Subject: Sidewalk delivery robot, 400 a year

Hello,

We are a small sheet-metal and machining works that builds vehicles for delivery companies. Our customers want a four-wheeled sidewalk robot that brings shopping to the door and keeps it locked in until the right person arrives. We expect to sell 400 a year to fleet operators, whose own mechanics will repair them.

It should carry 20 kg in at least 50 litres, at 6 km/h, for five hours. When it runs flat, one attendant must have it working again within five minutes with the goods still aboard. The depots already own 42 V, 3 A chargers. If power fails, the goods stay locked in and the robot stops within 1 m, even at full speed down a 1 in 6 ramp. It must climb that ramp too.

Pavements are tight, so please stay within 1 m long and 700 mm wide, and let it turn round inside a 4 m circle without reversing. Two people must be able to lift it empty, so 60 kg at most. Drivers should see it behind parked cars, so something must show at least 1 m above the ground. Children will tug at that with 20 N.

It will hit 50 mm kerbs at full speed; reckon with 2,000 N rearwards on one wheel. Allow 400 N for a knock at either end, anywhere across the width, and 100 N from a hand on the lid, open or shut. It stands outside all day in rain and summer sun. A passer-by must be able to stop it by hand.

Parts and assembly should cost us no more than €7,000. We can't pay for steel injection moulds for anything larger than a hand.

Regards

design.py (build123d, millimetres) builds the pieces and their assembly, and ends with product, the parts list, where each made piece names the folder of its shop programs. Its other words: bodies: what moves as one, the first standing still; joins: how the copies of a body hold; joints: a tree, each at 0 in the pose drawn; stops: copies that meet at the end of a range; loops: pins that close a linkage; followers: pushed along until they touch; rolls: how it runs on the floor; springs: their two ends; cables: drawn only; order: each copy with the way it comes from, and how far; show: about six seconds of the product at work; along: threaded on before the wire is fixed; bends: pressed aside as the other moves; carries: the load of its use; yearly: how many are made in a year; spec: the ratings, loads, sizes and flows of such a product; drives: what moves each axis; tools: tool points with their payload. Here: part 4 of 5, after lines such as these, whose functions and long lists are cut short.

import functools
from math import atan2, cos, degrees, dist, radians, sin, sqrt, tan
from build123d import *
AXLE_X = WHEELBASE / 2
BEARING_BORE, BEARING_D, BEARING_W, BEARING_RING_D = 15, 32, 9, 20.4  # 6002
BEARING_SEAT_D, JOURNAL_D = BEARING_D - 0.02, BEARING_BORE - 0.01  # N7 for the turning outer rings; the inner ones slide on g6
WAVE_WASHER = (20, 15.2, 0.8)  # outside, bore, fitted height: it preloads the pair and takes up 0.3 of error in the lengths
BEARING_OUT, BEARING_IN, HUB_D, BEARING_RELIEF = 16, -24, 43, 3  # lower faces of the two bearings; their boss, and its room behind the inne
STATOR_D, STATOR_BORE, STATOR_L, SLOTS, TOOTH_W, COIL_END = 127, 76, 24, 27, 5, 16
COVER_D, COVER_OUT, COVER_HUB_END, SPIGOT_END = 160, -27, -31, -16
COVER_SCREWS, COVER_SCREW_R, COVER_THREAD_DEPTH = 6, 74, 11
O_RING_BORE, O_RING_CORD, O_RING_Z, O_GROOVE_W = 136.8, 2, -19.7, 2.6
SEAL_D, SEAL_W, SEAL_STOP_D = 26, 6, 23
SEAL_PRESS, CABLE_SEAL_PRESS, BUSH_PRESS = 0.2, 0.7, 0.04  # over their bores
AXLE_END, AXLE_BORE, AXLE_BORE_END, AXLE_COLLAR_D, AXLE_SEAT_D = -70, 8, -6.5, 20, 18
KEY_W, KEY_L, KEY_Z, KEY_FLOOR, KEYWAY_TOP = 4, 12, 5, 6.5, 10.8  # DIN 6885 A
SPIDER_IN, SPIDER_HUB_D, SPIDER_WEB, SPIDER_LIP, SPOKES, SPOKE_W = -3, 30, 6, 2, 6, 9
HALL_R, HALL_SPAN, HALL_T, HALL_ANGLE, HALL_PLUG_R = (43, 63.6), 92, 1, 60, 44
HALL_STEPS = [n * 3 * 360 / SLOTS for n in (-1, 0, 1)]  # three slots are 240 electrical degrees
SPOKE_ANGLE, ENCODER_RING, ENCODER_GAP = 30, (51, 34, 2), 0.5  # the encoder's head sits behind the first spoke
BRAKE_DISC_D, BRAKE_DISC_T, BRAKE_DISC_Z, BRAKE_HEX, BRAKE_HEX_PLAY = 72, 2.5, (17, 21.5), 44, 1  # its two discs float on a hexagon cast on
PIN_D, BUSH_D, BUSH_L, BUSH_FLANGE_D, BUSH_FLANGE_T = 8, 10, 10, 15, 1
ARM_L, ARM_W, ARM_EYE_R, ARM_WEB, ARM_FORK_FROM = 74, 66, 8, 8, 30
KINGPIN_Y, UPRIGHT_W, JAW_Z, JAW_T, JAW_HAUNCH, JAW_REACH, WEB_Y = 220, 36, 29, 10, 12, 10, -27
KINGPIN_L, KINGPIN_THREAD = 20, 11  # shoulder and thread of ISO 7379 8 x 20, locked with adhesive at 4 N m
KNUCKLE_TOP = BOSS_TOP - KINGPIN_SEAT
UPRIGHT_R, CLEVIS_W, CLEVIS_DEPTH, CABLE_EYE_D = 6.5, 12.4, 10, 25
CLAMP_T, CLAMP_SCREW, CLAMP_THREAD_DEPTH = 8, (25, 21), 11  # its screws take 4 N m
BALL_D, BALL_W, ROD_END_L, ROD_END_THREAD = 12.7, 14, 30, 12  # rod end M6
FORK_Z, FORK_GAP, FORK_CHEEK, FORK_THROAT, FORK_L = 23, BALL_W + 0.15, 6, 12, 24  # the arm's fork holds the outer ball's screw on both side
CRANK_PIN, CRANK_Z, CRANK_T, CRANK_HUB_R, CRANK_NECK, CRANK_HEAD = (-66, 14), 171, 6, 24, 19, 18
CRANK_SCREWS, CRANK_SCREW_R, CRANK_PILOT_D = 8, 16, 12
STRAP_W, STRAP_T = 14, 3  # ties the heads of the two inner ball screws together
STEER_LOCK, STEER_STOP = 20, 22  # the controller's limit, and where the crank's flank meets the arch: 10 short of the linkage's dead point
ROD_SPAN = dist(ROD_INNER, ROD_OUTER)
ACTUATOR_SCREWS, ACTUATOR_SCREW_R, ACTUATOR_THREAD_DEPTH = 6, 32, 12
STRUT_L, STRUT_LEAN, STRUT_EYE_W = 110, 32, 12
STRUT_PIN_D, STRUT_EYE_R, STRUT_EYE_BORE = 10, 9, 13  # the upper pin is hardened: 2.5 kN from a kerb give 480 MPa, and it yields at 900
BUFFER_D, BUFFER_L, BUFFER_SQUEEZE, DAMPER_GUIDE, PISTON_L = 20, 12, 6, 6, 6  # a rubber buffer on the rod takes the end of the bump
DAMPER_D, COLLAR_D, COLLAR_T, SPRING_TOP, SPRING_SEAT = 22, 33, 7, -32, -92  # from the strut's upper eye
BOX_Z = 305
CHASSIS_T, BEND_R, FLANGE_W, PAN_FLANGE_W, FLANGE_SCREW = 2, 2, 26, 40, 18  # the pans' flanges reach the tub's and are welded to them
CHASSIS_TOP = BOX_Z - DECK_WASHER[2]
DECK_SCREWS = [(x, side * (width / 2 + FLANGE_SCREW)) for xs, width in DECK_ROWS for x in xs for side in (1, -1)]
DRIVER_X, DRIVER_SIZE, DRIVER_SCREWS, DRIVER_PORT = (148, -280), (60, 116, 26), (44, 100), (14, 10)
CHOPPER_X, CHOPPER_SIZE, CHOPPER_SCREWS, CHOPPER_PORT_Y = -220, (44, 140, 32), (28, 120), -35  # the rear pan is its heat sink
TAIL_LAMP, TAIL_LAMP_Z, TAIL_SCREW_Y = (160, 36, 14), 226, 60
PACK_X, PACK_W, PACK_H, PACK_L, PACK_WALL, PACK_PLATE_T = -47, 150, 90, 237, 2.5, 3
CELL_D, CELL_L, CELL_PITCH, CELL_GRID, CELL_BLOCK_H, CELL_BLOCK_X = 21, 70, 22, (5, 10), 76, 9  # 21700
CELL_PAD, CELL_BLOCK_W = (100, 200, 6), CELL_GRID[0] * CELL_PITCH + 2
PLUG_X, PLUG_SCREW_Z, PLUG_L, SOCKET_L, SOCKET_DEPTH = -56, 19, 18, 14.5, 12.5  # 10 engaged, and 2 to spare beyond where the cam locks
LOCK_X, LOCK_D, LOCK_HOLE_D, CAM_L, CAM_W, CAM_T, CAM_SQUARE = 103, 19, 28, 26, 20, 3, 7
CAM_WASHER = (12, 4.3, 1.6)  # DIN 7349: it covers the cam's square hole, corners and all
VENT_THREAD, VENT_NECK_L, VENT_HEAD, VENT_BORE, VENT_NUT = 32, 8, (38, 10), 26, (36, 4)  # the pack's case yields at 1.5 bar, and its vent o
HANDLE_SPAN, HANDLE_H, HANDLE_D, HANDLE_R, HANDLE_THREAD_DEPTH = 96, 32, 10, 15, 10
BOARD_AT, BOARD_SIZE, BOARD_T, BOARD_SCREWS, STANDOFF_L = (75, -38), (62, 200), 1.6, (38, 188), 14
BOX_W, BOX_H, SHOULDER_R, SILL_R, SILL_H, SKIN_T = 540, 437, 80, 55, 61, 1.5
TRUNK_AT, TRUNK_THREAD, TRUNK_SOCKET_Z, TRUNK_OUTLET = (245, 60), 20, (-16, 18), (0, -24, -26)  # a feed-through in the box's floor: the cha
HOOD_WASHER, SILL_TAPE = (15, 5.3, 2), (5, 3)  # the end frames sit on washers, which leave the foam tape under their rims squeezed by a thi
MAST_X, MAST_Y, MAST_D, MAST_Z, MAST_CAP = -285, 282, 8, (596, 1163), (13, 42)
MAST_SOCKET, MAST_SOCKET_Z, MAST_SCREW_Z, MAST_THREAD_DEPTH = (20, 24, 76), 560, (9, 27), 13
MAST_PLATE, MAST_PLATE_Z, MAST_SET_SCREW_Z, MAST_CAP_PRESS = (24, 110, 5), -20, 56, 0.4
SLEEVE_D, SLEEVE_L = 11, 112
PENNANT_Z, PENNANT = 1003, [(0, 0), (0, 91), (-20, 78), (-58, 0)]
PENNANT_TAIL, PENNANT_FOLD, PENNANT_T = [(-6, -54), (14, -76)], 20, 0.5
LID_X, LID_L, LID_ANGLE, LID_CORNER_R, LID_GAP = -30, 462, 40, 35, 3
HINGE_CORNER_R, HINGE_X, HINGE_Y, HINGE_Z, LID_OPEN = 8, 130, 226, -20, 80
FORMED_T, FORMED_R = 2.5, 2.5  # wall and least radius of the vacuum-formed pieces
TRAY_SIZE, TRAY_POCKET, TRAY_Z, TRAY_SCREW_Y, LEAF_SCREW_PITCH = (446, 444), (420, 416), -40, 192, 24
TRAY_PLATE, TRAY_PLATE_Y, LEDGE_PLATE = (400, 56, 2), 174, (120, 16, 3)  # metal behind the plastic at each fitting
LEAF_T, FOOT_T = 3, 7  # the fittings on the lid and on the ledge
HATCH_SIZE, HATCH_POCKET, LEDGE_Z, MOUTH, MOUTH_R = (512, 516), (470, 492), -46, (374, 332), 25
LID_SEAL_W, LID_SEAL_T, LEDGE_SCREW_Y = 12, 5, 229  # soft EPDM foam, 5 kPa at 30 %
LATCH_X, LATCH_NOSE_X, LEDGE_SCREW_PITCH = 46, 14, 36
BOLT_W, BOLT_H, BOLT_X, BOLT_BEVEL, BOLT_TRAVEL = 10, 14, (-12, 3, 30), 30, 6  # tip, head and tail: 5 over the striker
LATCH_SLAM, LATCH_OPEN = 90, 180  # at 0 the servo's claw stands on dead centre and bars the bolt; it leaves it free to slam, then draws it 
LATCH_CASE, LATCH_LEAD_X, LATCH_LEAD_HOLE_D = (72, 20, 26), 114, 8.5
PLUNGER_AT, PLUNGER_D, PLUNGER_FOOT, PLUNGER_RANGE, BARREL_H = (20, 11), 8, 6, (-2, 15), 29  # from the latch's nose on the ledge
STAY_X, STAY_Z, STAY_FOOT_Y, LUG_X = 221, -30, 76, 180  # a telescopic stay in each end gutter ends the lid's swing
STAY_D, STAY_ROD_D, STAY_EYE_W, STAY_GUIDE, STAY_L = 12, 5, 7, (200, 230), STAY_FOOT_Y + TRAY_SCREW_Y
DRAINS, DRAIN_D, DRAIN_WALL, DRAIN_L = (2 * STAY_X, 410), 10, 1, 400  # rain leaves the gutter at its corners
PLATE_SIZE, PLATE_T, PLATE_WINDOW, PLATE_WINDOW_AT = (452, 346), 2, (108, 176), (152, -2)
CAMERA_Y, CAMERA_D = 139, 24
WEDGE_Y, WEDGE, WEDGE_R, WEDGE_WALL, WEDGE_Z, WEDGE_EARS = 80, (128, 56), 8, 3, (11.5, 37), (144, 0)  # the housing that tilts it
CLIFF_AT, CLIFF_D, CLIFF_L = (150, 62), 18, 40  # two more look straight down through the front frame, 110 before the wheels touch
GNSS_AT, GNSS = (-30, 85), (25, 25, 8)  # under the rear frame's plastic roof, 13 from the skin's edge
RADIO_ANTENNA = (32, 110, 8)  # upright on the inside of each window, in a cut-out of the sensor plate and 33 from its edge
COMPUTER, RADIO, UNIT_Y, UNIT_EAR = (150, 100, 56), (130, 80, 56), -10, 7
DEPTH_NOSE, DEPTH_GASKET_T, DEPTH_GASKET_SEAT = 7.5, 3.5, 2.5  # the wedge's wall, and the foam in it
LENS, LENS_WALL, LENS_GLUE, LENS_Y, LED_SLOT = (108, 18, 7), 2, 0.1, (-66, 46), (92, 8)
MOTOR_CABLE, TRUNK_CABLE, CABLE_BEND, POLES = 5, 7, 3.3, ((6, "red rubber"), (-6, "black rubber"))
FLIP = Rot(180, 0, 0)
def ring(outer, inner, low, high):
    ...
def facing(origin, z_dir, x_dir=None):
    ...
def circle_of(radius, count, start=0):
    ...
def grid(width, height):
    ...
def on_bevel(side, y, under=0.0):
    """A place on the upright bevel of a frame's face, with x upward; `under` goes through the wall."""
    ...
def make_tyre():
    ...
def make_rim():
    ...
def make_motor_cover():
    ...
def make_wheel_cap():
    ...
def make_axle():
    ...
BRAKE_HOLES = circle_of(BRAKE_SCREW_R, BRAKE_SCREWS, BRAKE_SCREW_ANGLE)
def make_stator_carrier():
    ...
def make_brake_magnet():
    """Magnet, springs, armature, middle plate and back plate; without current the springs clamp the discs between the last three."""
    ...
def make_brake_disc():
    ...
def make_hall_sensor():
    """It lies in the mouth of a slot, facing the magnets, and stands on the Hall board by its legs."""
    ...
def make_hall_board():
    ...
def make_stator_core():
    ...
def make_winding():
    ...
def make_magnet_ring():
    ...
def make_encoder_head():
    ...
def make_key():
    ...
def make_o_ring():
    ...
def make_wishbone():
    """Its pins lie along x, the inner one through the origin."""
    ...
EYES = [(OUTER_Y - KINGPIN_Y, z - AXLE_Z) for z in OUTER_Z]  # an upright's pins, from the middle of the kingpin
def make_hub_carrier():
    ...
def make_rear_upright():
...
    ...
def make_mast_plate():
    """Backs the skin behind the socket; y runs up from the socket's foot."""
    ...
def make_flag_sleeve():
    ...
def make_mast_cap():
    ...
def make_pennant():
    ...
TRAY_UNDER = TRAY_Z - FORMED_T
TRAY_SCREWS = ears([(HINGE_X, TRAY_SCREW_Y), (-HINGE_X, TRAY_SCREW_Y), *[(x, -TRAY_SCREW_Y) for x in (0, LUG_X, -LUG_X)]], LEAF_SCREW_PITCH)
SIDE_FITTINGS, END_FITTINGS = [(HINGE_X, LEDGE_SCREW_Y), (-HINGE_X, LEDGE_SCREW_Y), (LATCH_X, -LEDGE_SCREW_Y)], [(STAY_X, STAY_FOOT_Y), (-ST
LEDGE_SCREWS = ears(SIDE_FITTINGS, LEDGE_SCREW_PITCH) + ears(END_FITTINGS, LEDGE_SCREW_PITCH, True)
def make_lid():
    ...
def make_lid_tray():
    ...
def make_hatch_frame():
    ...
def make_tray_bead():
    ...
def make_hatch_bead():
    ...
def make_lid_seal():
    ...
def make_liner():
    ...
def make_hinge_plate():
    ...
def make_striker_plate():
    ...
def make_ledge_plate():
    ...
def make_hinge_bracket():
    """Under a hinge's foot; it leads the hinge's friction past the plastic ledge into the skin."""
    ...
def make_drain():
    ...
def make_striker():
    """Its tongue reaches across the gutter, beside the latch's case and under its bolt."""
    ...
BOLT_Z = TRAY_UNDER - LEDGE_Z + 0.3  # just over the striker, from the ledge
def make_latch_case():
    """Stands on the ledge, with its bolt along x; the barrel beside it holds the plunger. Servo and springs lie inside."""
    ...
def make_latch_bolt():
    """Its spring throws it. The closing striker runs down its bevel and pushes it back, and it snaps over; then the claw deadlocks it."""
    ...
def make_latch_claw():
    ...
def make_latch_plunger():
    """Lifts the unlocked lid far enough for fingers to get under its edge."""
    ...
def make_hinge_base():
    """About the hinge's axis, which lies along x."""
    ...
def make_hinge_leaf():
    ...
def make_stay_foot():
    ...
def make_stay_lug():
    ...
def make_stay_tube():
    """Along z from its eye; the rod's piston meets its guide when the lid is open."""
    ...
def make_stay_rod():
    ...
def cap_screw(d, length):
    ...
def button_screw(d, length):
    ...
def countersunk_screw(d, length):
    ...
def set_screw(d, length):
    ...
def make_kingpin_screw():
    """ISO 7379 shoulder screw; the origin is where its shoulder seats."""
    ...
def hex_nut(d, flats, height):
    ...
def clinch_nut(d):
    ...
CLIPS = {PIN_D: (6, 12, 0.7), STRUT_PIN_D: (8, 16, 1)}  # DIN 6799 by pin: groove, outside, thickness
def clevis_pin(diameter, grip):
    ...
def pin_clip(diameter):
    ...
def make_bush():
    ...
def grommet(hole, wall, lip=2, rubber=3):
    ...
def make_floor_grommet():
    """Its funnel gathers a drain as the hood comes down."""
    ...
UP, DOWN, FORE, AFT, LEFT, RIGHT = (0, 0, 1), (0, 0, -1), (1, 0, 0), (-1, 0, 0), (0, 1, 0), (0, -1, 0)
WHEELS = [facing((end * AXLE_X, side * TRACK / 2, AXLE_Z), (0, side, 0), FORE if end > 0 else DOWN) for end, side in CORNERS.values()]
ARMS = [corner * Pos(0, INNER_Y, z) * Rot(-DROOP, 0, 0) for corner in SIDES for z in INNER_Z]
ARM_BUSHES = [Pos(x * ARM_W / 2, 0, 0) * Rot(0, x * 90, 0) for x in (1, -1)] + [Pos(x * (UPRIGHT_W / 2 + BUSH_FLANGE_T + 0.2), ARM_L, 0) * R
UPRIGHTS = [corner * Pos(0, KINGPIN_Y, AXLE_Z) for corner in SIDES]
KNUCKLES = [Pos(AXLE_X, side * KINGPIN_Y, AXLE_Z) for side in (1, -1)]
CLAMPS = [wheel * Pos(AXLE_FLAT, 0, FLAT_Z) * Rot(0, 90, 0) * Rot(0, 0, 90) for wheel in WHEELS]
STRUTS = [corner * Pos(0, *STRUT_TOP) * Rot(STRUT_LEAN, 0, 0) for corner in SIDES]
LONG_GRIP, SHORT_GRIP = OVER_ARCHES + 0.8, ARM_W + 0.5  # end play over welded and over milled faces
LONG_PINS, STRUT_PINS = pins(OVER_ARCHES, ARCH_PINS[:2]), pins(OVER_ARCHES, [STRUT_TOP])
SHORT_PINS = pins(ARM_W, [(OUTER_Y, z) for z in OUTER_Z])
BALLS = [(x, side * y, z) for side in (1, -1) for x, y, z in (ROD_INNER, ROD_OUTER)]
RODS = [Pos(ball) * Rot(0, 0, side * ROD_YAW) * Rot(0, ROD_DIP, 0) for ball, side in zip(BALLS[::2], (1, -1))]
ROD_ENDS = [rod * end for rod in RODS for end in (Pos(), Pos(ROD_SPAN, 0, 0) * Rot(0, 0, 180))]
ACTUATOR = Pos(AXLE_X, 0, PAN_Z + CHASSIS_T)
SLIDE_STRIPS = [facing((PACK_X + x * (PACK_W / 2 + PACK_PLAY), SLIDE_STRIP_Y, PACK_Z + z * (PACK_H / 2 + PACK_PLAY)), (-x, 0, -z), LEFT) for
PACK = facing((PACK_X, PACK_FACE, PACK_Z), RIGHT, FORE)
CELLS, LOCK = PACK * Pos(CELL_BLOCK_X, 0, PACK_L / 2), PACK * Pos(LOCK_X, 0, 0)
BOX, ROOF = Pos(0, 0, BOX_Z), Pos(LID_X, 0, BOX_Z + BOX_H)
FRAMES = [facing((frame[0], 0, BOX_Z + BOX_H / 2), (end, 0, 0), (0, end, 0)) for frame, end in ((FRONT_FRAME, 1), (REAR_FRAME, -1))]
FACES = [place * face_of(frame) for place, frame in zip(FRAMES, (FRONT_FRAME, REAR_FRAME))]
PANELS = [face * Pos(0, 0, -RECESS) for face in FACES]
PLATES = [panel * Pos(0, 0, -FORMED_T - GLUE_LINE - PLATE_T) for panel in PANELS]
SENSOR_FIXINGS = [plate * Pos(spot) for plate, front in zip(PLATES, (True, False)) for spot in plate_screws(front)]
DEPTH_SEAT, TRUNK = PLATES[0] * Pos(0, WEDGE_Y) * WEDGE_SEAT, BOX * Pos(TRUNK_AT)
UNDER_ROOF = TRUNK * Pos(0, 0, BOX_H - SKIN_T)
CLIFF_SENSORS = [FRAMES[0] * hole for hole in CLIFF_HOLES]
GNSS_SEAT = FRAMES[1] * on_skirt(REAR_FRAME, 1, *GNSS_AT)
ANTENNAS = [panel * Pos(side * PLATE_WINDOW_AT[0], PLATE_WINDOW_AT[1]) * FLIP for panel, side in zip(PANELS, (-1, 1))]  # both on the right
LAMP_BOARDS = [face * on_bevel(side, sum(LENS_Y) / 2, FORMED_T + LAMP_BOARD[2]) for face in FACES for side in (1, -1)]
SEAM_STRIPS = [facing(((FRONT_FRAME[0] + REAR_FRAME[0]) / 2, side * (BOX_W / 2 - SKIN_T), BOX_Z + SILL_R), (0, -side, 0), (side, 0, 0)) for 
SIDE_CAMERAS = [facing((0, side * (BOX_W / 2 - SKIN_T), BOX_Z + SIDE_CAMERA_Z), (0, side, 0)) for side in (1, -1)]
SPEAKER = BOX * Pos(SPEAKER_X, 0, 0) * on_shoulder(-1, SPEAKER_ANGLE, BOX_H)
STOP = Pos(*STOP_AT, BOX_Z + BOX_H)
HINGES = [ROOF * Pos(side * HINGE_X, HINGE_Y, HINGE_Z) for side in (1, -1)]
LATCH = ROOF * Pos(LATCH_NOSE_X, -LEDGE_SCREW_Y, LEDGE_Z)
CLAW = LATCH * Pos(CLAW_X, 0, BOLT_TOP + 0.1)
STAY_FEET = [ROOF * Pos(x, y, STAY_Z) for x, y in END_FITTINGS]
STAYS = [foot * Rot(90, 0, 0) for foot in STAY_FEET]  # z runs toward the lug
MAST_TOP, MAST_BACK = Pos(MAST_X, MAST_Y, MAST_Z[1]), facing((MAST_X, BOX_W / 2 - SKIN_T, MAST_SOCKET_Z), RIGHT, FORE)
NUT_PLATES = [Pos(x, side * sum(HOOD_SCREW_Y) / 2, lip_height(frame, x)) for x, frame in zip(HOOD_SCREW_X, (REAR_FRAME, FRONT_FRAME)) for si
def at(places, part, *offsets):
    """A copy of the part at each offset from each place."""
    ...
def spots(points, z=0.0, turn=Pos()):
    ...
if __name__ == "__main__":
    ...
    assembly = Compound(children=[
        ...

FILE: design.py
        CELLS * Pos(-CELL_BLOCK_W / 2, 0, 0) * make_management_board(),  # Battery management-1
        *at([CELLS], make_cell_pad(), *[Rot(turn, 0, 0) * Pos(0, 0, CELL_BLOCK_H / 2) for turn in (-90, 90)]),  # Cell pad
        PACK * Pos(0, 0, -PACK_PLATE_T) * FLIP * make_handle(),  # Handle-1
        *at([PACK], button_screw(5, 10), *spots(ears([(0, 0)], HANDLE_SPAN))),  # Handle screw
        LOCK * make_lock_housing(),  # Lock housing-1
        LOCK * make_lock_plug(),  # Lock plug-1
        LOCK * hex_nut(LOCK_D, 22, 3),  # Lock nut-1
        LOCK * Pos(0, 0, CAM_Z) * make_lock_cam(),  # Lock cam-1
        LOCK * Pos(0, 0, CAM_Z + CAM_T) * ring(*CAM_WASHER[:2], 0, CAM_WASHER[2]),  # Cam washer-1
        LOCK * Pos(0, 0, CAM_Z + CAM_T + CAM_WASHER[2]) * button_screw(4, 10),  # Cam screw-1

        *at(ARMS, make_wishbone()),  # Wishbone
        *at(ARMS, make_bush(), *ARM_BUSHES),  # Bush
        *at(UPRIGHTS[:2], make_hub_carrier()),  # Hub carrier
        *at(UPRIGHTS[:2], grommet(CABLE_EYE_D, WEB_Y - EYES[0][0] + ARM_EYE_R, 1.5, 1.5), Pos(0, WEB_Y, 0) * Rot(90, 0, 0)),  # Eye grommet
        *at(UPRIGHTS[2:], make_rear_upright()),  # Rear upright
        *at(LONG_PINS, clevis_pin(PIN_D, LONG_GRIP)),  # Long pin
        *at(SHORT_PINS, clevis_pin(PIN_D, SHORT_GRIP)),  # Short pin
        *at([pin * Pos(0, 0, -grip - CLIPS[PIN_D][2]) for places, grip in ((LONG_PINS, LONG_GRIP), (SHORT_PINS, SHORT_GRIP)) for pin in places], pin_clip(PIN_D)),  # Pin clip
        *at(STRUT_PINS, clevis_pin(STRUT_PIN_D, LONG_GRIP)),  # Strut pin
        *at(STRUT_PINS, pin_clip(STRUT_PIN_D), Pos(0, 0, -LONG_GRIP - CLIPS[STRUT_PIN_D][2])),  # Strut clip
        *at(STRUTS, make_damper_tube()),  # Damper tube
        *at(STRUTS, make_damper_rod()),  # Damper rod
        *at(STRUTS, ring(BUFFER_D, 8, 0, BUFFER_L), Pos(0, 0, SPRING_SEAT)),  # Buffer
        *at(STRUTS, make_spring(), Pos(0, 0, SPRING_SEAT)),  # Spring
        *at(STRUTS, make_spring_collar(), Pos(0, 0, SPRING_TOP), Pos(0, 0, SPRING_TOP + COLLAR_T)),  # Spring collar
        *at(STRUTS, make_strut_spacer(), *[Rot(0, turn, 0) * Pos(0, 0, -STRUT_EYE_W / 2) for turn in (-90, 90)]),  # Strut spacer
        KNUCKLES[0] * make_knuckle(),  # Knuckle-1
        KNUCKLES[1] * make_right_knuckle(),  # Right knuckle-1
        *at(UPRIGHTS[:2], make_bush(), Pos(0, 0, JAW_Z) * FLIP, Pos(0, 0, -JAW_Z)),  # Kingpin bush
        *at(UPRIGHTS[:2], make_kingpin_screw(), *[turn * Pos(0, 0, KNUCKLE_TOP) for turn in (Pos(), FLIP)]),  # Kingpin screw
        *at(CLAMPS, make_axle_clamp()),  # Axle clamp
        *at(CLAMPS, cap_screw(5, 16), *spots(grid(*CLAMP_SCREW), CLAMP_T)),  # Clamp screw

        ACTUATOR * make_actuator_case(),  # Steering actuator-1
        ACTUATOR * make_actuator_output(),  # Steering output-1
        *at([ACTUATOR], button_screw(5, 12), *spots(ACTUATOR_HOLES, -CHASSIS_T, FLIP)),  # Actuator screw
        Pos(AXLE_X, 0, CRANK_Z) * make_steering_crank(),  # Steering crank-1
        *at([Pos(AXLE_X, 0, CRANK_Z)], cap_screw(5, 16), *spots(circle_of(CRANK_SCREW_R, CRANK_SCREWS), 0, FLIP)),  # Crank screw
        *at(RODS, make_track_rod(), Pos(ROD_SPAN / 2, 0, 0) * Rot(0, 90, 0)),  # Track rod
        *at(ROD_ENDS, make_rod_end()),  # Rod end
        *at([Pos(ball) for ball in BALLS], make_rod_end_ball()),  # Rod end ball
        *at(ROD_ENDS, hex_nut(6, 10, 3), Pos(ROD_END_L, 0, 0) * Rot(0, 90, 0)),  # Rod nut
        Pos(AXLE_X, 0, CRANK_Z - BALL_W - STRAP_T) * make_ball_strap(),  # Ball strap-1
        *at([Pos(ball) for ball in BALLS[::2]], cap_screw(6, 25), FLIP * Pos(0, 0, BALL_W / 2 + STRAP_T)),  # Inner ball screw
        *at([Pos(ball) for ball in BALLS[1::2]], cap_screw(6, 35), Pos(0, 0, BALL_W / 2 + FORK_CHEEK)),  # Outer ball screw

        *at(WHEELS, make_axle()),  # Axle
        *at(WHEELS, make_key(), Pos(KEY_FLOOR, 0, KEY_Z)),  # Key
        *at(WHEELS, make_stator_carrier()),  # Stator carrier
        *at(WHEELS, make_stator_core()),  # Stator core
        *at(WHEELS, make_winding()),  # Winding
        *at(WHEELS, make_hall_board(), Rot(0, 0, HALL_ANGLE) * Pos(0, 0, -COIL_END) * FLIP),  # Hall board
        *at(WHEELS, make_hall_sensor(), *[Rot(0, 0, HALL_ANGLE + step) for step in HALL_STEPS]),  # Hall sensor
        *at(WHEELS, make_brake_magnet()),  # Brake magnet
        *at(WHEELS, make_brake_disc(), *[Pos(0, 0, z) for z in BRAKE_DISC_Z]),  # Brake disc
        *at(WHEELS, cap_screw(3, 12), *spots(BRAKE_HOLES, SPIDER_IN, FLIP)),  # Brake screw
        *at(WHEELS, ring(*WAVE_WASHER[:2], -WAVE_WASHER[2], 0), Pos(0, 0, BEARING_OUT)),  # Wave washer
        *at(WHEELS, make_encoder_head(), Rot(0, 0, SPOKE_ANGLE)),  # Encoder head
        *at(WHEELS, ring(BEARING_RING_D, BEARING_BORE, 0, BEARING_W), Pos(0, 0, BEARING_OUT), Pos(0, 0, BEARING_IN)),  # Bearing inner ring
        *at(WHEELS, ring(BEARING_D, BEARING_RING_D + 0.1, 0, BEARING_W), Pos(0, 0, BEARING_OUT), Pos(0, 0, BEARING_IN)),  # Bearing outer ring
        *at(WHEELS, make_rim()),  # Rim
        *at(WHEELS, ring(AXLE_BORE + CABLE_SEAL_PRESS, MOTOR_CABLE, 0, 10), Pos(0, 0, AXLE_END)),  # Cable seal
        *at(WHEELS, make_magnet_ring()),  # Magnet ring
        *at(WHEELS, ring(*ENCODER_RING[:2], 0, ENCODER_RING[2]), Pos(0, 0, BEARING_IN + BEARING_W)),  # Encoder ring
        *at(WHEELS, make_motor_cover()),  # Motor cover
        *at(WHEELS, make_o_ring(), Pos(0, 0, O_RING_Z)),  # Cover ring
        *at(WHEELS, ring(SEAL_D + SEAL_PRESS, JOURNAL_D - 0.01, 0, SEAL_W), Pos(0, 0, COVER_HUB_END)),  # Shaft seal
        *at(WHEELS, countersunk_screw(4, 12), *spots(circle_of(COVER_SCREW_R, COVER_SCREWS), COVER_OUT, FLIP)),  # Cover screw
        *at(WHEELS, make_tyre()),  # Tyre
        *at(WHEELS, make_wheel_cap()),  # Wheel cap

        BOX * make_belly(),  # Belly-1
        *at(spots(DECK_SCREWS, BOX_Z + SKIN_T), clinch_nut(5)),  # Deck nut
        *at(spots(DECK_SCREWS, CHASSIS_TOP - CHASSIS_T, FLIP), button_screw(5, 8)),  # Deck screw
        *at(spots(FLOOR_GROMMETS, BOX_Z), make_floor_grommet()),  # Floor grommet
        TRUNK * make_trunk_socket(),  # Trunk socket-1
        TRUNK * Pos(0, 0, -3) * hex_nut(TRUNK_THREAD, 24, 3),  # Trunk nut-1
        TRUNK * make_trunk_plug(),  # Trunk plug-1
        TRUNK * make_hood_plug(),  # Hood plug-1
        UNDER_ROOF * make_lead_splitter(),  # Lead splitter-1
        Pos(LID_X, 0, BOX_Z + SKIN_T) * make_liner(),  # Liner-1
        BOX * make_skin(),  # Skin-1
        *at(SEAM_STRIPS, make_seam_strip()),  # Seam strip
        FRAMES[0] * make_front_frame(),  # Front frame-1
        FRAMES[1] * make_rear_frame(),  # Rear frame-1
        FRAMES[0] * make_front_frame_bead(),  # Front frame bead-1
        FRAMES[1] * make_rear_frame_bead(),  # Rear frame bead-1
        *at(FRAMES, make_sill_tape()),  # Sill tape
        *at(spots(HOOD_SCREWS, BOX_Z + SKIN_T), ring(*HOOD_WASHER[:2], 0, HOOD_WASHER[2])),  # Hood washer
        *at(NUT_PLATES, make_nut_plate()),  # Nut plate
        *at(spots(HOOD_SCREWS, BOX_Z, FLIP), button_screw(5, 12)),  # Hood screw
        PANELS[0] * make_front_window(),  # Front window-1
        PANELS[1] * make_rear_window(),  # Rear window-1
        *at(PANELS, make_sonar_strip()),  # Sonar strip
        PLATES[0] * make_front_sensor_plate(),  # Front sensor plate-1
        PLATES[1] * make_rear_sensor_plate(),  # Rear sensor plate-1
        *at(PLATES, make_plate_bead(), Pos(0, 0, PLATE_T)),  # Plate bead
        *at(PLATES, make_sonar(), *spots(SONARS)),  # Sonar
        *at(PLATES[:1], make_round_lamp(), *spots(ROUND_LAMPS)),  # Headlamp
        *at(PLATES[1:], make_round_lamp(), *spots(ROUND_LAMPS)),  # Reversing lamp
        *at(PLATES, make_camera(), Pos(0, CAMERA_Y)),  # Camera
        PLATES[0] * Pos(0, WEDGE_Y) * make_camera_wedge(),  # Camera wedge-1
        *at([DEPTH_SEAT], ring(4, 3, -4, 0), *spots(DEPTH_CAMERA_SCREWS, 0, FLIP)),  # Camera insert
        DEPTH_SEAT * make_depth_camera(),  # Depth camera-1
        *at([DEPTH_SEAT], cap_screw(3, 6), *spots(DEPTH_CAMERA_SCREWS, -2, FLIP)),  # Camera screw
        *at(CLIFF_SENSORS, make_cliff_sensor(), Pos(0, 0, -FORMED_T)),  # Cliff sensor
        *at(CLIFF_SENSORS, hex_nut(CLIFF_D, 24, 4), Pos(0, 0, 0.05)),  # Cliff sensor nut
        GNSS_SEAT * antenna(GNSS),  # Satellite antenna-1
        *at(ANTENNAS, antenna(RADIO_ANTENNA)),  # Radio antenna
        PLATES[0] * Pos(0, UNIT_Y) * flanged_unit(COMPUTER, 16),  # Computer-1
        PLATES[1] * Pos(0, UNIT_Y) * flanged_unit(RADIO, 4),  # Radio unit-1
        *at(PLATES, make_sonar_gasket(), *spots(TRANSDUCERS, PLATE_T)),  # Sonar gasket
        *at(PLATES, make_lamp_gasket(), *spots(ROUND_LAMPS, PLATE_T)),  # Lamp gasket
        *at(PLATES, make_camera_gasket(), Pos(0, CAMERA_Y, PLATE_T)),  # Camera gasket
        DEPTH_SEAT * Pos(0, 0, DEPTH_GASKET_SEAT - DEPTH_GASKET_T) * make_depth_camera_gasket(),  # Depth camera gasket-1
        PLATES[0] * Pos(0, WEDGE_Y, PLATE_T) * make_wedge_gasket(),  # Wedge gasket-1
        *at(SENSOR_FIXINGS, clinch_nut(3), Pos(0, 0, PLATE_T)),  # Sensor nut
        *at(SENSOR_FIXINGS, cap_screw(3, 6), Pos(0, 0, -2) * FLIP),  # Sensor screw
        *at(FACES, make_amber_lens(), *[on_bevel(side, y, -LENS_GLUE) for side in (1, -1) for y in LENS_Y]),  # Amber lens
        *at(LAMP_BOARDS, make_lamp_board()),  # Lamp board
        *at(SIDE_CAMERAS, make_side_camera()),  # Side camera
        SPEAKER * make_speaker(),  # Speaker-1
        STOP * make_stop_button(),  # Stop button-1
        STOP * Pos(0, 0, -SKIN_T - 4) * hex_nut(22, 26, 4),  # Stop button nut-1
        Pos(MAST_X, MAST_Y, MAST_SOCKET_Z) * make_mast_socket(),  # Mast socket-1
        MAST_BACK * make_mast_plate(),  # Mast plate-1
        *at([MAST_BACK], button_screw(5, 16), *[Pos(0, z, MAST_PLATE[2]) for z in MAST_SCREW_Z]),  # Mast screw
        facing((MAST_X, MAST_Y + MAST_SOCKET[1] / 2, MAST_SOCKET_Z + MAST_SET_SCREW_Z), LEFT) * set_screw(5, 8),  # Mast set screw-1
        MAST_TOP * ring(MAST_D, 0, MAST_Z[0] - MAST_Z[1], -4),  # Mast-1
        MAST_TOP * make_mast_cap(),  # Mast cap-1
        MAST_TOP * Pos(0, 0, -MAST_CAP[1] - SLEEVE_L) * make_flag_sleeve(),  # Flag sleeve-1
        facing((MAST_X, MAST_Y + SLEEVE_D / 2 + PENNANT_T, PENNANT_Z), RIGHT, FORE) * make_pennant(),  # Pennant-1

        ROOF * make_hatch_frame(),  # Hatch frame-1
        ROOF * make_hatch_bead(),  # Hatch bead-1
        ROOF * Pos(0, 0, LEDGE_Z) * make_lid_seal(),  # Lid seal-1
        *at([ROOF], make_drain(), *spots(grid(*DRAINS), LEDGE_Z - DRAIN_L)),  # Drain
        ROOF * Pos(LATCH_LEAD_X, -LEDGE_SCREW_Y, LEDGE_Z - FORMED_T) * grommet(LATCH_LEAD_HOLE_D, FORMED_T, lip=1),  # Ledge grommet-1
        ROOF * make_lid(),  # Lid-1
        ROOF * make_lid_tray(),  # Lid tray-1
        ROOF * make_tray_bead(),  # Tray bead-1
        ROOF * Pos(0, 0, TRAY_Z) * make_hinge_plate(),  # Hinge plate-1
        ROOF * Pos(0, 0, TRAY_Z) * Rot(0, 0, 180) * make_striker_plate(),  # Striker plate-1
        *at([ROOF], clinch_nut(4), *spots(TRAY_SCREWS, TRAY_Z + TRAY_PLATE[2])),  # Tray nut
        *at(HINGES, make_hinge_base()),  # Hinge base
        *at(HINGES, make_hinge_leaf()),  # Hinge leaf
        ROOF * Pos(0, -TRAY_SCREW_Y, TRAY_UNDER) * make_striker(),  # Striker-1
        LATCH * make_latch_case(),  # Latch case-1
        LATCH * make_latch_bolt(),  # Latch bolt-1
        CLAW * make_latch_claw(),  # Latch claw-1
        LATCH * Pos(PLUNGER_AT) * make_latch_plunger(),  # Latch plunger-1
        *at(STAY_FEET, make_stay_foot()),  # Stay foot
        *at(STAYS, make_stay_tube()),  # Stay tube
        *at(STAYS, make_stay_rod()),  # Stay rod
        *[foot * Pos(0, -STAY_L, 0) * Rot(0, 0, turn) * make_stay_lug() for foot, turn in zip(STAY_FEET, (0, 180))],  # Stay lug
        *at([ROOF], countersunk_screw(4, 10), *spots(TRAY_SCREWS, TRAY_UNDER - LEAF_T, FLIP)),  # Tray screw
        *at([ROOF * Pos(0, 0, LEDGE_Z - FORMED_T - LEDGE_PLATE[2])], make_ledge_plate(), *spots(SIDE_FITTINGS[2:]), *spots(END_FITTINGS, 0, Rot(0, 0, 90))),  # Ledge plate
        *at([ROOF], make_hinge_bracket(), Pos(HINGE_X, 0, 0), Pos(-HINGE_X, 0, 0)),  # Hinge bracket
        *at([ROOF], button_screw(4, 12), *spots(LEDGE_SCREWS, LEDGE_Z - FORMED_T - LEDGE_PLATE[2], FLIP)),  # Ledge screw
    ])


# ================================================================ Product
SHEET, BAR, CASTING, STEEL, STRONG_STEEL = "aluminium 5052-H32", "aluminium 6061-T6", "aluminium A356", "mild steel S235", "structural steel S355"
BLACK, TURQUOISE, SMOKED = "black paint", "#2fb9b7 paint", "#2a2c2e plastic"
MADE = {  # material, finish
    "Tub": (SHEET, BLACK), "Front pan": (SHEET, BLACK), "Rear pan": (SHEET, BLACK), "Arch": (SHEET, BLACK), "End plate": (SHEET, BLACK),
    "Front stringer": (SHEET, BLACK), "Rear stringer": (SHEET, BLACK),
    "Front bumper bracket": (STRONG_STEEL, BLACK), "Rear bumper bracket": (STRONG_STEEL, BLACK), "Front bumper half": (STRONG_STEEL, BLACK), "Rear bumper half": (STRONG_STEEL, BLACK),
    "Deck gasket": ("foam", "black rubber"),
    "Power board": ("FR4", "green plastic"), "Hall board": ("FR4", "green plastic"), "Lamp board": ("FR4", "white plastic"),
    "Battery bay": (SHEET, "aluminium"), "Rail": ("acetal (POM)", "white plastic"), "Mouth gasket": ("foam", "black rubber"),
    "Pack case": ("aluminium 6063-T6", "aluminium"), "Pack front": (SHEET, BLACK), "Pack back": (SHEET, "aluminium"),
    "Cell pad": ("foam", "black rubber"), "Handle": ("aluminium 6061-T4", BLACK), "Lock cam": ("stainless steel 304", "stainless steel"),
    "Pack nose": ("PA12", "black plastic"), "Slide strip": ("PET", "white plastic"),
    "Wishbone": (BAR, BLACK), "Hub carrier": (BAR, BLACK), "Rear upright": (BAR, BLACK),
    "Knuckle": (BAR, BLACK), "Right knuckle": (BAR, BLACK), "Axle clamp": (STRONG_STEEL, "zinc steel"), "Spring": ("spring steel", BLACK),
    "Spring collar": (BAR, BLACK), "Strut spacer": ("acetal (POM)", "black plastic"),
    "Steering crank": (STRONG_STEEL, "blackened steel"), "Ball strap": (STRONG_STEEL, "blackened steel"), "Track rod": ("free-cutting steel 11SMnPb30", "blackened steel"),
    "Axle": ("alloy steel 42CrMo4", "zinc steel"), "Stator carrier": (CASTING, "aluminium"), "Rim": (CASTING, "#e9e9e7 paint"),
    "Motor cover": (CASTING, BLACK), "Tyre": ("rubber NR", "black rubber"), "Wheel cap": ("ASA", "white plastic"),
    "Belly": (SHEET, "#85888a paint"), "Skin": (SHEET, TURQUOISE), "Lid": (SHEET, TURQUOISE), "Seam strip": (SHEET, "aluminium"),
    "Liner": ("foam", "dark grey plastic"), "Front frame": ("ASA", "black plastic"), "Rear frame": ("ASA", "black plastic"), "Nut plate": (STEEL, "zinc steel"),
    "Front window": ("acrylic", SMOKED), "Rear window": ("acrylic", SMOKED), "Sonar strip": ("acrylic", SMOKED),
    "Front sensor plate": (SHEET, "aluminium"), "Rear sensor plate": (SHEET, "aluminium"), "Amber lens": ("acrylic", "#e08a30 plastic"),
    "Sonar gasket": ("foam", "black rubber"), "Lamp gasket": ("foam", "black rubber"), "Camera gasket": ("foam", "black rubber"), "Depth camera gasket": ("foam", "black rubber"),
    "Camera wedge": ("PA12", "black plastic"), "Wedge gasket": ("foam", "black rubber"), "Hinge bracket": (SHEET, "aluminium"),
    "Mast socket": (BAR, BLACK), "Mast plate": (SHEET, "aluminium"), "Flag sleeve": ("PVC", "white plastic"), "Pennant": ("fabric", "#e02a34 fabric"),

    "Hatch frame": ("ASA", "black plastic"), "Lid tray": ("ASA", "black plastic"), "Lid seal": ("foam", "black rubber"), "Striker": ("stainless steel 304", "stainless steel"),
    "Hinge plate": (SHEET, "aluminium"), "Striker plate": (SHEET, "aluminium"), "Ledge plate": (SHEET, "aluminium"), "Drain": ("PVC", "black plastic"),
}
STANDARD = {  # screws are black zinc-nickel with a locking patch, which also seals those that pierce a wall; the sizes can't say so
    "Deck nut": "CLINCH M5", "Bumper nut": "CLINCH M6", "Bay nut": "CLINCH M4", "Tray nut": "CLINCH M4", "Sensor nut": "CLINCH M3",
    "Standoff": f"STANDOFF M3x{STANDOFF_L}", "Rod nut": "ISO4035 M6", "Deck washer": "ISO7089 M6", "Mast set screw": "ISO4026 M5x8",
    "Bumper screw": "ISO4762 M6x16", "Board screw": "ISO4762 M3x8", "Connector screw": "ISO4762 M3x8", "Clamp screw": "ISO4762 M5x16",
    "Inner ball screw": "ISO4762 M6x25", "Outer ball screw": "ISO4762 M6x35", "Sensor screw": "ISO4762 M3x6", "Cover screw": "ISO10642 M4x12",
    "Tail lamp screw": "ISO7380 M4x10", "Controller screw": "ISO7380 M4x8", "Bay screw": "ISO7380 M4x8", "Rail screw": "ISO7380 M4x12",
    "Pack screw": "ISO7380 M4x12", "Handle screw": "ISO7380 M5x10", "Cam screw": "ISO7380 M4x10", "Actuator screw": "ISO7380 M5x12",
    "Crank screw": "ISO4762 M5x16", "Deck screw": "ISO7380 M5x8", "Hood screw": "ISO7380 M5x12", "Mast screw": "ISO7380 M5x16",
    "Tray screw": "ISO10642 M4x10", "Ledge screw": "ISO7380 M4x12", "Bearing inner ring": "BEARING 6002", "Bearing outer ring": "BEARING 6002",
    "Brake screw": "ISO4762 M3x12", "Chopper screw": "ISO7380 M4x8", "Contactor screw": "ISO7380 M4x8", "Camera screw": "ISO4762 M3x6", "Camera insert": "INSERT M3x4",
}


def bought(name, finish, grams, *threads, **more):
    return {"bought": name, "finish": finish, "grams": grams, **({"threads": list(threads)} if threads else {}), **more}


def thread(d, pitch, start, end, male=False, xy=(0, 0)):
    return {"male": male, "d": d, "pitch": pitch, "from": [*xy, start], "to": [*xy, end]}


def tapped(d, points, start, end):
    return [thread(d, {3: 0.5, 4: 0.7, 5: 0.8}[d], start, end, xy=point) for point in points]


MOTOR = "frameless outer-rotor brushless motor 36 V, 27 slots, 30 poles of N35H, wound for 1.3 N m/A: 5 N m rated, 14 N m and 250 W peak"
BRAKE = "spring-applied electromagnetic twin-disc brake 8 N m, 24 V 8 W, with hexagon bore 45"
SERVO = "brushless servo actuator 36 V 100 W with two-stage 48:1 planetary gearbox, crossed-roller output bearing, absolute encoder and face seal, 45 N m rated, 110 peak"
DAMPER = "oil damper 117 mm between eyes, 32 mm stroke, with M22 x 1 body, upper eye turned to 20.5, spring seat and rubber buffer"
ROD_END, HINGE = "rod end M6 with misalignment spacers, DIN ISO 12240-4", "concealed stainless torque hinge 3 N m"
STAY = "stainless telescopic lid stay, 268 mm shut, 157 mm stroke, with foot and lug"
CAM_LOCK = "sealed cam lock 19 mm, quarter turn"
SERVO_LATCH = "deadlocking slam latch with bevelled bolt, sprung shut with 5 N, barred and released by a servo 12 V 5 W, Hall sensor and 40 N kick-out plunger, IP65"
BEAD = "elastic polyurethane adhesive and sealant, 45 Shore A, on primed faces: bead 2 thick"
BUSH = bought("flanged polymer bush 8 x 10 x 10", "dark grey plastic", 0.6, material="acetal (POM)")
CONNECTOR_EARS = ears([(0, 0)], 2 * PLUG_SCREW_Z, True)
UNITS = {
    "Tail lamp": bought("LED tail lamp 12 V 2 W with base gasket, IP67", "#8c2420 plastic", 70, *tapped(4, ears([(0, 8)], 2 * TAIL_SCREW_Y), 0, 9)),
    "Main switch": bought("latching push switch 16 mm with sealing ring, 48 V 5 A, IP67", "stainless steel", 14, thread(16, 1, 0, -12, True)),
    "Charging socket": bought("charging socket 16 mm with cap, 42 V 5 A, IP67", "black plastic", 14, thread(16, 1, 0, -12, True)),
    "Panel nut": bought("panel nut M16 x 1", "brass", 3, thread(16, 1, 0, 3)),
    "Front bumper edge": bought("pressure-sensitive foam edge 594 x 82 x 28, bent to the front bumper, with a chain of normally closed contacts 24 V 0.5 A, IP65", "black rubber", 300),
    "Rear bumper edge": bought("pressure-sensitive foam edge 594 x 41 x 28, straight, with a chain of normally closed contacts 24 V 0.5 A, IP65", "black rubber", 170),
    "Edge grommet": bought("cable grommet 3 x 9 x 2", "black rubber", 0.5, material="rubber EPDM"),
    "Gland": {"bought": "GLAND M12", "finish": "black plastic"},
    "Gland nut": bought("lock nut M12 x 1.5", "black plastic", 1, thread(12, 1.5, 0, 3)),
    "Motor controller": bought("dual brushless motor controller 36 V, 2 x 20 A, CAN, with precharge, safe torque off and two 24 V brake outputs", BLACK, 240, *tapped(4, grid(*DRIVER_SCREWS), 0, 9)),
    "Brake chopper": bought("shunt regulator with 3.3 ohm braking resistor, cuts in at 43 V, takes 560 W for 10 s and 200 W steadily", "aluminium", 330, *tapped(4, grid(*CHOPPER_SCREWS), 0, 9)),
    "Contactor": bought("sealed DC contactor with magnetic blow-out, breaks 50 A at 72 V DC, mirror contact, coil 12 V 2.4 W", "black plastic", 110, *tapped(4, CONTACTOR_HOLES, 0, 9)),
    "Floor valve": bought("duckbill drain grommet 12 x 2", "black rubber", 1, material="rubber EPDM"),
    "Trunk socket": bought("keyed circular bulkhead feed-through M20, a socket at each end, with sealing ring, 12 poles 5 A, IP67", "black plastic", 18,
                           thread(TRUNK_THREAD, 1, SKIN_T, TRUNK_SOCKET_Z[0], True), thread(TRUNK_THREAD, 1, SKIN_T + 2, TRUNK_SOCKET_Z[1], True)),
    "Trunk nut": bought("panel nut M20 x 1", "black plastic", 2, thread(TRUNK_THREAD, 1, 0, 3)),
    "Trunk plug": bought("keyed circular angle plug with coupling nut M20, 12 poles 5 A, IP67", "black plastic", 22, thread(TRUNK_THREAD, 1, TRUNK_SOCKET_Z[0] + 9, TRUNK_SOCKET_Z[0] - 1)),
    "Hood plug": bought("keyed circular plug with coupling nut M20, 12 poles 5 A, IP67, on a retractile lead 370 long that draws out to 1070", "black plastic", 22,
                        thread(TRUNK_THREAD, 1, TRUNK_SOCKET_Z[1] - 9, TRUNK_SOCKET_Z[1] + 1)),
    "Lead splitter": bought("moulded passive splitter, 12 poles 5 A, to two keyed sockets", "black plastic", 25),
    "Battery socket": bought("blind-mate battery socket with floating insert, 60 V 40 A, 2 + 4 poles", "#d8b020 plastic", 18, *tapped(3, CONNECTOR_EARS, 0, 6)),
    "Battery plug": bought("blind-mate battery plug 60 V 40 A, 2 + 4 poles", "#d8b020 plastic", 16, *tapped(3, CONNECTOR_EARS, 0, 6)),
    "Cell block": bought("lithium-ion cell block 10S5P of 21700 cells, 36 V 24 Ah 864 Wh, with thermistor and thermal fuse", "#3f7fc0 plastic", 3700),
    "Battery management": bought("battery management and protection unit 10S 36 V 40 A, CAN", "green plastic", 90),
    "Relief vent": bought("battery pressure relief vent M32 with sealing ring and breathing membrane, opens at 0.2 bar, passes 40 l/s at 0.5 bar, IP67", "aluminium", 26, thread(VENT_THREAD, 1.5, 0, -VENT_NECK_L, True)),
    "Vent nut": bought("lock nut M32 x 1.5", "aluminium", 4, thread(VENT_THREAD, 1.5, 0, VENT_NUT[1])),
    "Lock housing": bought(CAM_LOCK, "chrome", 16, thread(LOCK_D, 1, -PACK_PLATE_T, CAM_Z - 0.3, True)),
    "Lock plug": bought(CAM_LOCK, "brass", 10, thread(4, 0.7, CAM_Z + CAM_T - 0.1, CAM_Z - 7)),
    "Cam washer": bought("heavy washer DIN 7349 4.3 x 12 x 1.6, stainless", "stainless steel", 1.2, material="stainless steel 304"),
    "Lock nut": bought("panel nut M19 x 1", "brass", 3, thread(LOCK_D, 1, 0, 3)),
    "Bush": BUSH, "Kingpin bush": BUSH,
    "Long pin": bought("stainless clevis pin 8 x 86 with clip groove", "blackened steel", 35),
    "Short pin": bought("stainless clevis pin 8 x 70 with clip groove", "blackened steel", 30),
    "Pin clip": {"bought": "DIN6799 6", "finish": "stainless steel"},
    "Strut pin": bought("clevis pin 10 x 86 with clip groove, 42CrMo4 hardened and tempered to 38 HRC, zinc-nickel", "blackened steel", 56, material="alloy steel 42CrMo4"),
    "Strut clip": {"bought": "DIN6799 8", "finish": "stainless steel"},
    "Eye grommet": bought("cable grommet 22 x 25 x 7", "black rubber", 2, material="rubber EPDM"),
    "Damper tube": bought(DAMPER, BLACK, 55, thread(DAMPER_D, 1, -12, -44, True)),
    "Damper rod": bought(DAMPER, "steel", 45),
    "Buffer": bought(DAMPER, "black rubber", 4, material="rubber NR"),
    "Kingpin screw": bought("shoulder screw ISO 7379 8 x 20 M6", "blackened steel", 15, thread(6, 1, 0, -KINGPIN_THREAD, True)),
    "Steering actuator": bought(SERVO, BLACK, 640, *tapped(5, ACTUATOR_HOLES, 0, ACTUATOR_THREAD_DEPTH)),
    "Steering output": bought(SERVO, "steel", 130, *tapped(5, circle_of(CRANK_SCREW_R, CRANK_SCREWS), OUTPUT_Z, OUTPUT_Z + ACTUATOR_THREAD_DEPTH)),
    "Rod end": bought(ROD_END, "blackened steel", 20, {"male": False, "d": 6, "pitch": 1, "from": [ROD_END_L, 0, 0], "to": [ROD_END_L - ROD_END_THREAD, 0, 0]}),
    "Rod end ball": bought(ROD_END, "steel", 7),
    "Key": bought("parallel key DIN 6885 A 4 x 4 x 12", "steel", 1.4),
    "Stator core": bought(MOTOR, "dark grey steel", 830), "Winding": bought(MOTOR, "copper", 420), "Magnet ring": bought(MOTOR, "steel", 470),
    "Brake magnet": bought(BRAKE, "dark grey steel", 345, *tapped(3, BRAKE_HOLES, SPIDER_IN + SPIDER_WEB, SPIDER_IN + SPIDER_WEB + 8)), "Brake disc": bought(BRAKE, "#6b5a48 plastic", 13),
    "Hall sensor": bought("bipolar Hall latch SS41F 5 V, flat TO-92", "black plastic", 0.1),
    "Wave washer": bought("nested wave spring washer 15.2 x 20, two turns of 0.25 in 17-7PH, three waves, free height 1.3, 60 N at 0.8", "steel", 0.5, flexible=True),
    "Encoder head": bought("magnetic encoder read head 5 V, 4096 counts", "black plastic", 2),
    "Encoder ring": bought("magnetic encoder ring 34 x 51 x 2", "dark grey plastic", 8),
    "Cable seal": bought("cable sealing bush 5 x 8.7 x 10", "black rubber", 0.4, material="rubber EPDM"),
    "Cover ring": {"bought": "ORING 136.8x2", "finish": "black rubber"},
    "Shaft seal": bought("radial shaft seal 15 x 26 x 6", "black rubber", 3, material="rubber NBR"),
    "Floor grommet": bought("funnel grommet 10 x 16 x 1.5", "black rubber", 3, material="rubber EPDM"),
    "Tub grommet": bought("cable grommet 22 x 28 x 2", "black rubber", 2, material="rubber EPDM"),
    **{f"{name} bead": bought(f"{BEAD}, for the {name.lower()}", "black rubber", grams, material="rubber PU") for name, grams in (("Front frame", 58), ("Rear frame", 63), ("Plate", 37), ("Hatch", 79), ("Tray", 39))},
    "Sill tape": bought("self-adhesive closed-cell EPDM foam tape 5 x 3", "black rubber", 1.5, material="foam"),
    "Hood washer": bought("heavy washer DIN 7349 5.3 x 15 x 2, stainless", "stainless steel", 2.4, material="stainless steel 304"),
    "Sonar": bought("ultrasonic range sensor 12 V 0.2 W, sender and receiver, IP67", "#18191a plastic", 22),
    "Headlamp": bought("LED headlamp 12 V 3 W with dipped beam, cut off 10 degrees under its axis", "white plastic", 45),
    "Reversing lamp": bought("LED reversing lamp 12 V 1 W", "#7c7e80 plastic", 40),
    "Camera": bought("wide-angle camera 12 V 1 W, IP67", "#18191a plastic", 28),
    "Depth camera": bought("stereo depth camera 5 V 3 W, 87 x 58 degrees", "#18191a plastic", 75),
    "Cliff sensor": bought("time-of-flight distance sensor M18 with sealing ring, 12 V 0.3 W, 1 m, IP67", "black plastic", 18, thread(CLIFF_D, 1, 0, CLIFF_L, True)),
    "Cliff sensor nut": bought("panel nut M18 x 1", "black plastic", 2, thread(CLIFF_D, 1, 0, 4)),
    "Satellite antenna": bought("active GNSS patch antenna with ground plane, self-adhesive, SMA lead", "black plastic", 18),
    "Radio antenna": bought("LTE and WLAN dipole antenna, self-adhesive, SMA lead", "black plastic", 25),
    "Side camera": bought("fisheye camera 12 V 1 W, IP67", "#18191a plastic", 22),
    "Computer": bought("fanless navigation computer 12 V 25 W with inertial unit, CAN with terminator, and switched outputs", BLACK, 750),
    "Radio unit": bought("LTE, WLAN and GNSS unit 12 V 5 W with antenna sockets and sensor hub", "grey plastic", 220),
    "Speaker": bought("sealed loudspeaker 8 ohm 2 W", "black plastic", 18),
    "Stop button": bought("flat latching stop button 22 mm, 2 NC 24 V 3 A, IP67", "black plastic", 45, thread(22, 1, 0, -14, True)),
    "Stop button nut": bought("panel nut M22 x 1", "black plastic", 2, thread(22, 1, 0, 4)),
    "Mast": bought("glass-fibre rod 8 x 563", "black plastic", 54),
    "Mast cap": bought("rubber end cap 8 x 42", "#e8962c plastic", 4, material="rubber EPDM"),
    "Hinge base": bought(HINGE, "stainless steel", 65, *tapped(4, ears([(0, LEDGE_SCREW_Y - HINGE_Y)], LEDGE_SCREW_PITCH), LEDGE_Z - HINGE_Z, LEDGE_Z - HINGE_Z + FOOT_T)),
    "Hinge leaf": bought(HINGE, "stainless steel", 50),
    "Stay foot": bought(STAY, "stainless steel", 35, *tapped(4, ears([(0, 0)], LEDGE_SCREW_PITCH, True), LEDGE_Z - STAY_Z, LEDGE_Z - STAY_Z + FOOT_T)),
    "Stay tube": bought(STAY, "stainless steel", 85), "Stay rod": bought(STAY, "stainless steel", 45), "Stay lug": bought(STAY, "stainless steel", 27),
    "Ledge grommet": bought("cable grommet 2.5 x 8.5 x 2.5", "black rubber", 0.5, material="rubber EPDM"),
    "Latch case": bought(SERVO_LATCH, "black plastic", 75, *tapped(4, ears([(LATCH_X - LATCH_NOSE_X, 0)], LEDGE_SCREW_PITCH), 0, 9)),
    "Latch bolt": bought(SERVO_LATCH, "stainless steel", 30), "Latch claw": bought(SERVO_LATCH, "stainless steel", 1.3), "Latch plunger": bought(SERVO_LATCH, "black plastic", 3),
}
pieces = {name: {"folder": name.lower().replace(" ", "_"), "material": material, "finish": finish} for name, (material, finish) in MADE.items()}
pieces |= {name: {"bought": size} for name, size in STANDARD.items()} | UNITS


def copies(name, count=1, group=0):
    """The names of `count` copies; `group` counts such sets from 0."""
    return [f"{name}-{group * count + k + 1}" for k in range(count)]


def one(*names, group=0):
    return [f"{name}-{group + 1}" for name in names]


def put(names, way=None, travel=40, **more):
    step = {"put": names if isinstance(names, list) else [names], **more}
    return step | ({"from": list(way), "travel": travel} if way is not None else {})


def group(name, *steps):
    return {"group": name, "steps": list(steps)}


def along(place, x=0, y=0, z=0):
    """A direction of a place's own axes, in the robot's."""
    return tuple(round(v, 6) for v in (place * Pos(x, y, z)).position - place.position)


def point(place, x=0, y=0, z=0):
    return [round(v, 3) for v in (place * Pos(x, y, z)).position]


def hinge(name, on, moves, where, axis, **more):
    return {"name": name, "type": "hinge", "on": on, "moves": moves, "at": list(where), "axis": list(axis), **more}


def pairs(names, others, kind):
    return [[a, b, kind] for a, b in zip(names, others * (len(names) // len(others)))]


DECK_NUTS, DECK_WASHERS = copies("Deck nut", len(DECK_SCREWS)), copies("Deck washer", len(DECK_SCREWS))
TRAY_NUTS = copies("Tray nut", len(TRAY_SCREWS))
PACK_PIECES = one("Pack case", "Pack front", "Pack back", "Pack nose", "Cell block", "Battery management", "Battery plug", "Relief vent", "Vent nut", "Handle", "Lock housing", "Lock nut")
bodies = {
    "chassis": one("Tub"),
    "crank": one("Steering output", "Steering crank", "Ball strap") + copies("Crank screw", CRANK_SCREWS) + copies("Inner ball screw", 2) + ["Rod end ball-1", "Rod end ball-3"],
    "battery": PACK_PIECES + copies("Pack screw", 8) + copies("Cell pad", 2) + copies("Handle screw", 2) + copies("Connector screw", 2, 1),
    "lock": one("Lock plug", "Lock cam", "Cam washer", "Cam screw"),
    "lid": one("Lid", "Tray bead", "Lid tray", "Hinge plate", "Striker plate", "Striker") + copies("Hinge leaf", 2) + copies("Stay lug", 2) + TRAY_NUTS + copies("Tray screw", len(TRAY_SCREWS)),
    "claw": one("Latch claw"),
    "bolt": one("Latch bolt"),
    "plunger": one("Latch plunger"),
}
joints = [
    hinge("steering", "chassis", "crank", point(ACTUATOR), UP, range=[-STEER_STOP, STEER_STOP]),
    hinge("latch", "chassis", "claw", point(CLAW), UP, range=[0, LATCH_OPEN]),
    {"name": "bolt", "type": "slide", "on": "chassis", "moves": "bolt", "at": point(LATCH, 0, 0, BOLT_Z + BOLT_H / 2), "axis": FORE, "range": [0, BOLT_TRAVEL], "after": {"latch": LATCH_SLAM}},
    hinge("lid", "chassis", "lid", point(HINGES[0]), AFT, range=[0, LID_OPEN], after={"latch": LATCH_OPEN}, holds_by=["Hinge base-1", "Hinge leaf-1"]),
    {"name": "plunger", "type": "slide", "on": "chassis", "moves": "plunger", "at": point(LATCH, *PLUNGER_AT, BARREL_H), "axis": UP, "range": PLUNGER_RANGE},
    {"name": "battery", "type": "slide", "on": "chassis", "moves": "battery", "at": point(PACK), "axis": LEFT, "range": [0, PACK_L + 25], "comes_out": True, "after": {"battery lock": 90}},
    hinge("battery lock", "battery", "lock", point(LOCK), RIGHT, range=[0, 90], holds_by=["Lock housing-1", "Lock plug-1"]),
]
drives = [
    {"joint": "steering", "by": ["Steering actuator-1", "Steering output-1"], "rated": 45, "peak": 110, "speed": 120, "brake": False},
    {"joint": "latch", "by": ["Latch case-1", "Latch claw-1"], "rated": 0.8, "peak": 1.6, "speed": 240, "brake": False},
]
followers = [
    {"joint": "plunger", "between": ["Latch plunger-1", "Lid tray-1"], "toward": 1},
    {"joint": "bolt", "between": ["Latch bolt-1", "Latch claw-1", "Striker-1"], "toward": -1},
]
stops = [{"joint": "steering", "at": angle, "between": ["Steering crank-1", "Arch-2"]} for angle in (-STEER_STOP, STEER_STOP)]
loops, springs, bends = [], [], []
for k, end in enumerate(("front", "rear")):
    tube, rod = one("Stay tube", "Stay rod", group=k)
    bodies |= {f"{end} stay tube": [tube], f"{end} stay rod": [rod]}
    joints += [  # the lid swings each stay by 99 degrees and draws it out by 157; neither has a range of its own
        hinge(f"{end} stay foot", "chassis", f"{end} stay tube", point(STAYS[k]), AFT),
        {"name": f"{end} stay", "type": "slide", "on": f"{end} stay tube", "moves": f"{end} stay rod", "at": point(STAYS[k], z=STAY_GUIDE[1]), "axis": RIGHT},
    ]
    loops += [{"between": [f"{end} stay rod", "lid"], "at": point(STAYS[k], z=STAY_L), "axis": AFT}]
    stops += [{"joint": "lid", "at": LID_OPEN, "between": [rod, tube]}]
joins = [  # the chassis is TIG-welded, the bumpers MIG; the hood is bonded with polyurethane
    *pairs(one("Front pan", "Rear pan"), one("Tub"), "weld"), *pairs(copies("Arch", 2), one("Front pan"), "weld"), *pairs(copies("Arch", 2, 1), one("Rear pan"), "weld"),
    *pairs(copies("End plate", 2), one("Front pan", "Rear pan"), "weld"), *pairs(copies("Bumper nut", 8), ["End plate-1"] * 4 + ["End plate-2"] * 4, "press"),
    *[[stringer, other, "weld"] for k, end in enumerate(("Front", "Rear")) for stringer in copies(f"{end} stringer", 2) for other in one("Tub", f"{end} pan") + copies("Arch", 2, k)],
    *pairs(copies("Floor valve", 4), one("Rear pan", "Tub", "Tub", "Front pan"), "snap"), *pairs(copies("Slide strip", 3), one("Battery bay"), "glue"), ["Pack nose-1", "Pack back-1", "glue"],
    *pairs(copies("Camera insert", 2), one("Camera wedge"), "press"), ["Depth camera gasket-1", "Camera wedge-1", "glue"],
    ["Satellite antenna-1", "Rear frame-1", "glue"], *pairs(copies("Radio antenna", 2), one("Front window", "Rear window"), "glue"), *pairs(copies("Seam strip", 2), one("Belly"), "glue"),
    *pairs(DECK_WASHERS, ["Rear pan-1"] * 2 + ["Tub-1"] * 8 + ["Front pan-1"] * 4, "glue"), ["Deck gasket-1", "Tub-1", "glue"], *pairs(DECK_NUTS, one("Belly"), "press"),
    *pairs(copies("Standoff", 6), one("Tub"), "press"), *pairs(copies("Bay nut", 4), one("Battery bay"), "press"),
    ["Mouth gasket-1", "Tub-1", "glue"], *pairs(copies("Floor grommet", 4), one("Belly"), "snap"), *pairs(copies("Tub grommet", 3), one("Tub"), "snap"),
    *pairs(copies("Edge grommet", 2), one("Front pan", "Rear pan"), "snap"),
    *pairs(copies("Cell pad", 2) + one("Battery management"), one("Cell block"), "glue"),
    *pairs(one("Hatch bead", "Front frame bead", "Rear frame bead", "Speaker", "Lead splitter") + copies("Hinge bracket", 2) + copies("Side camera", 2), one("Skin"), "glue"),
    *pairs(one("Hatch frame", "Front frame", "Rear frame", "Lid tray", "Lid"), one("Hatch bead", "Front frame bead", "Rear frame bead", "Tray bead", "Tray bead"), "glue"),
    *pairs(copies("Sill tape", 2) + copies("Hood washer", len(HOOD_SCREWS)), one("Belly"), "glue"),
    ["Liner-1", "Belly-1", "rests"], ["Lid seal-1", "Hatch frame-1", "glue"],
    *pairs(copies("Drain", 4), one("Hatch frame"), "glue"), ["Ledge grommet-1", "Hatch frame-1", "snap"],
    *pairs(one("Hinge plate", "Striker plate"), one("Lid tray"), "glue"), *pairs(TRAY_NUTS, ["Hinge plate-1"] * 4 + ["Striker plate-1"] * 6, "press"),
    ["Mast cap-1", "Mast-1", "press"], ["Flag sleeve-1", "Mast-1", "glue"],
    ["Pennant-1", "Flag sleeve-1", "sew"],  # its hem is sewn round the sleeve; the hem isn't drawn
]
order = [
    put("Tub-1"), put("Front pan-1", FORE), put("Rear pan-1", AFT), put(copies("End plate", 2), UP, 70),
    put(copies("Front stringer", 2) + copies("Rear stringer", 2), DOWN), put(copies("Arch", 4), DOWN, 180), put(copies("Floor valve", 4), DOWN, 10),
    put(copies("Bumper nut", 4), AFT, 10), put(copies("Bumper nut", 4, 1), FORE, 10), put(copies("Standoff", 6), DOWN, 20), put(copies("Tub grommet", 2), AFT, 20), put("Tub grommet-3", FORE, 20),
    put("Edge grommet-1", FORE, 10), put("Edge grommet-2", AFT, 10),
    group("bay", put("Battery bay-1"), put(copies("Bay nut", 4), UP, 8), put("Battery socket-1", LEFT), put(copies("Connector screw", 2), RIGHT),
          *[put(strip, along(place, z=1), 10) for strip, place in zip(copies("Slide strip", 3), SLIDE_STRIPS)]),
    put("Relief vent-2", DOWN, 15), put("Vent nut-2", UP, 15),
    put(copies("Rail", 2), UP, 140), put(copies("Rail screw", 4), DOWN), put("@bay", UP, 140), put(copies("Bay screw", 4), DOWN), put("Mouth gasket-1", LEFT),
    put(one("Main switch", "Charging socket"), LEFT), put(copies("Panel nut", 2), RIGHT, 25),
    put(copies("Gland", 4), DOWN, 20), put(copies("Gland nut", 4), UP, 20), put("Tail lamp-1", AFT), put(copies("Tail lamp screw", 2), path=[[25, 0, 0], [0, 0, 90]]),
    put(copies("Motor controller", 2), UP, 30), put(copies("Controller screw", 8), DOWN, 15), put("Power board-1", UP, 20), put(copies("Board screw", 6), UP, 15),
    put(one("Brake chopper", "Contactor"), UP, 30), put(copies("Chopper screw", 4) + copies("Contactor screw", 2), DOWN, 15),
    put(one("Steering actuator", "Steering output"), UP, 120), put(copies("Actuator screw", ACTUATOR_SCREWS), DOWN, 15),
    put("Steering crank-1", path=[[0, 0, -3], [150, 0, 0]]), put(copies("Crank screw", CRANK_SCREWS), DOWN, 20),
]
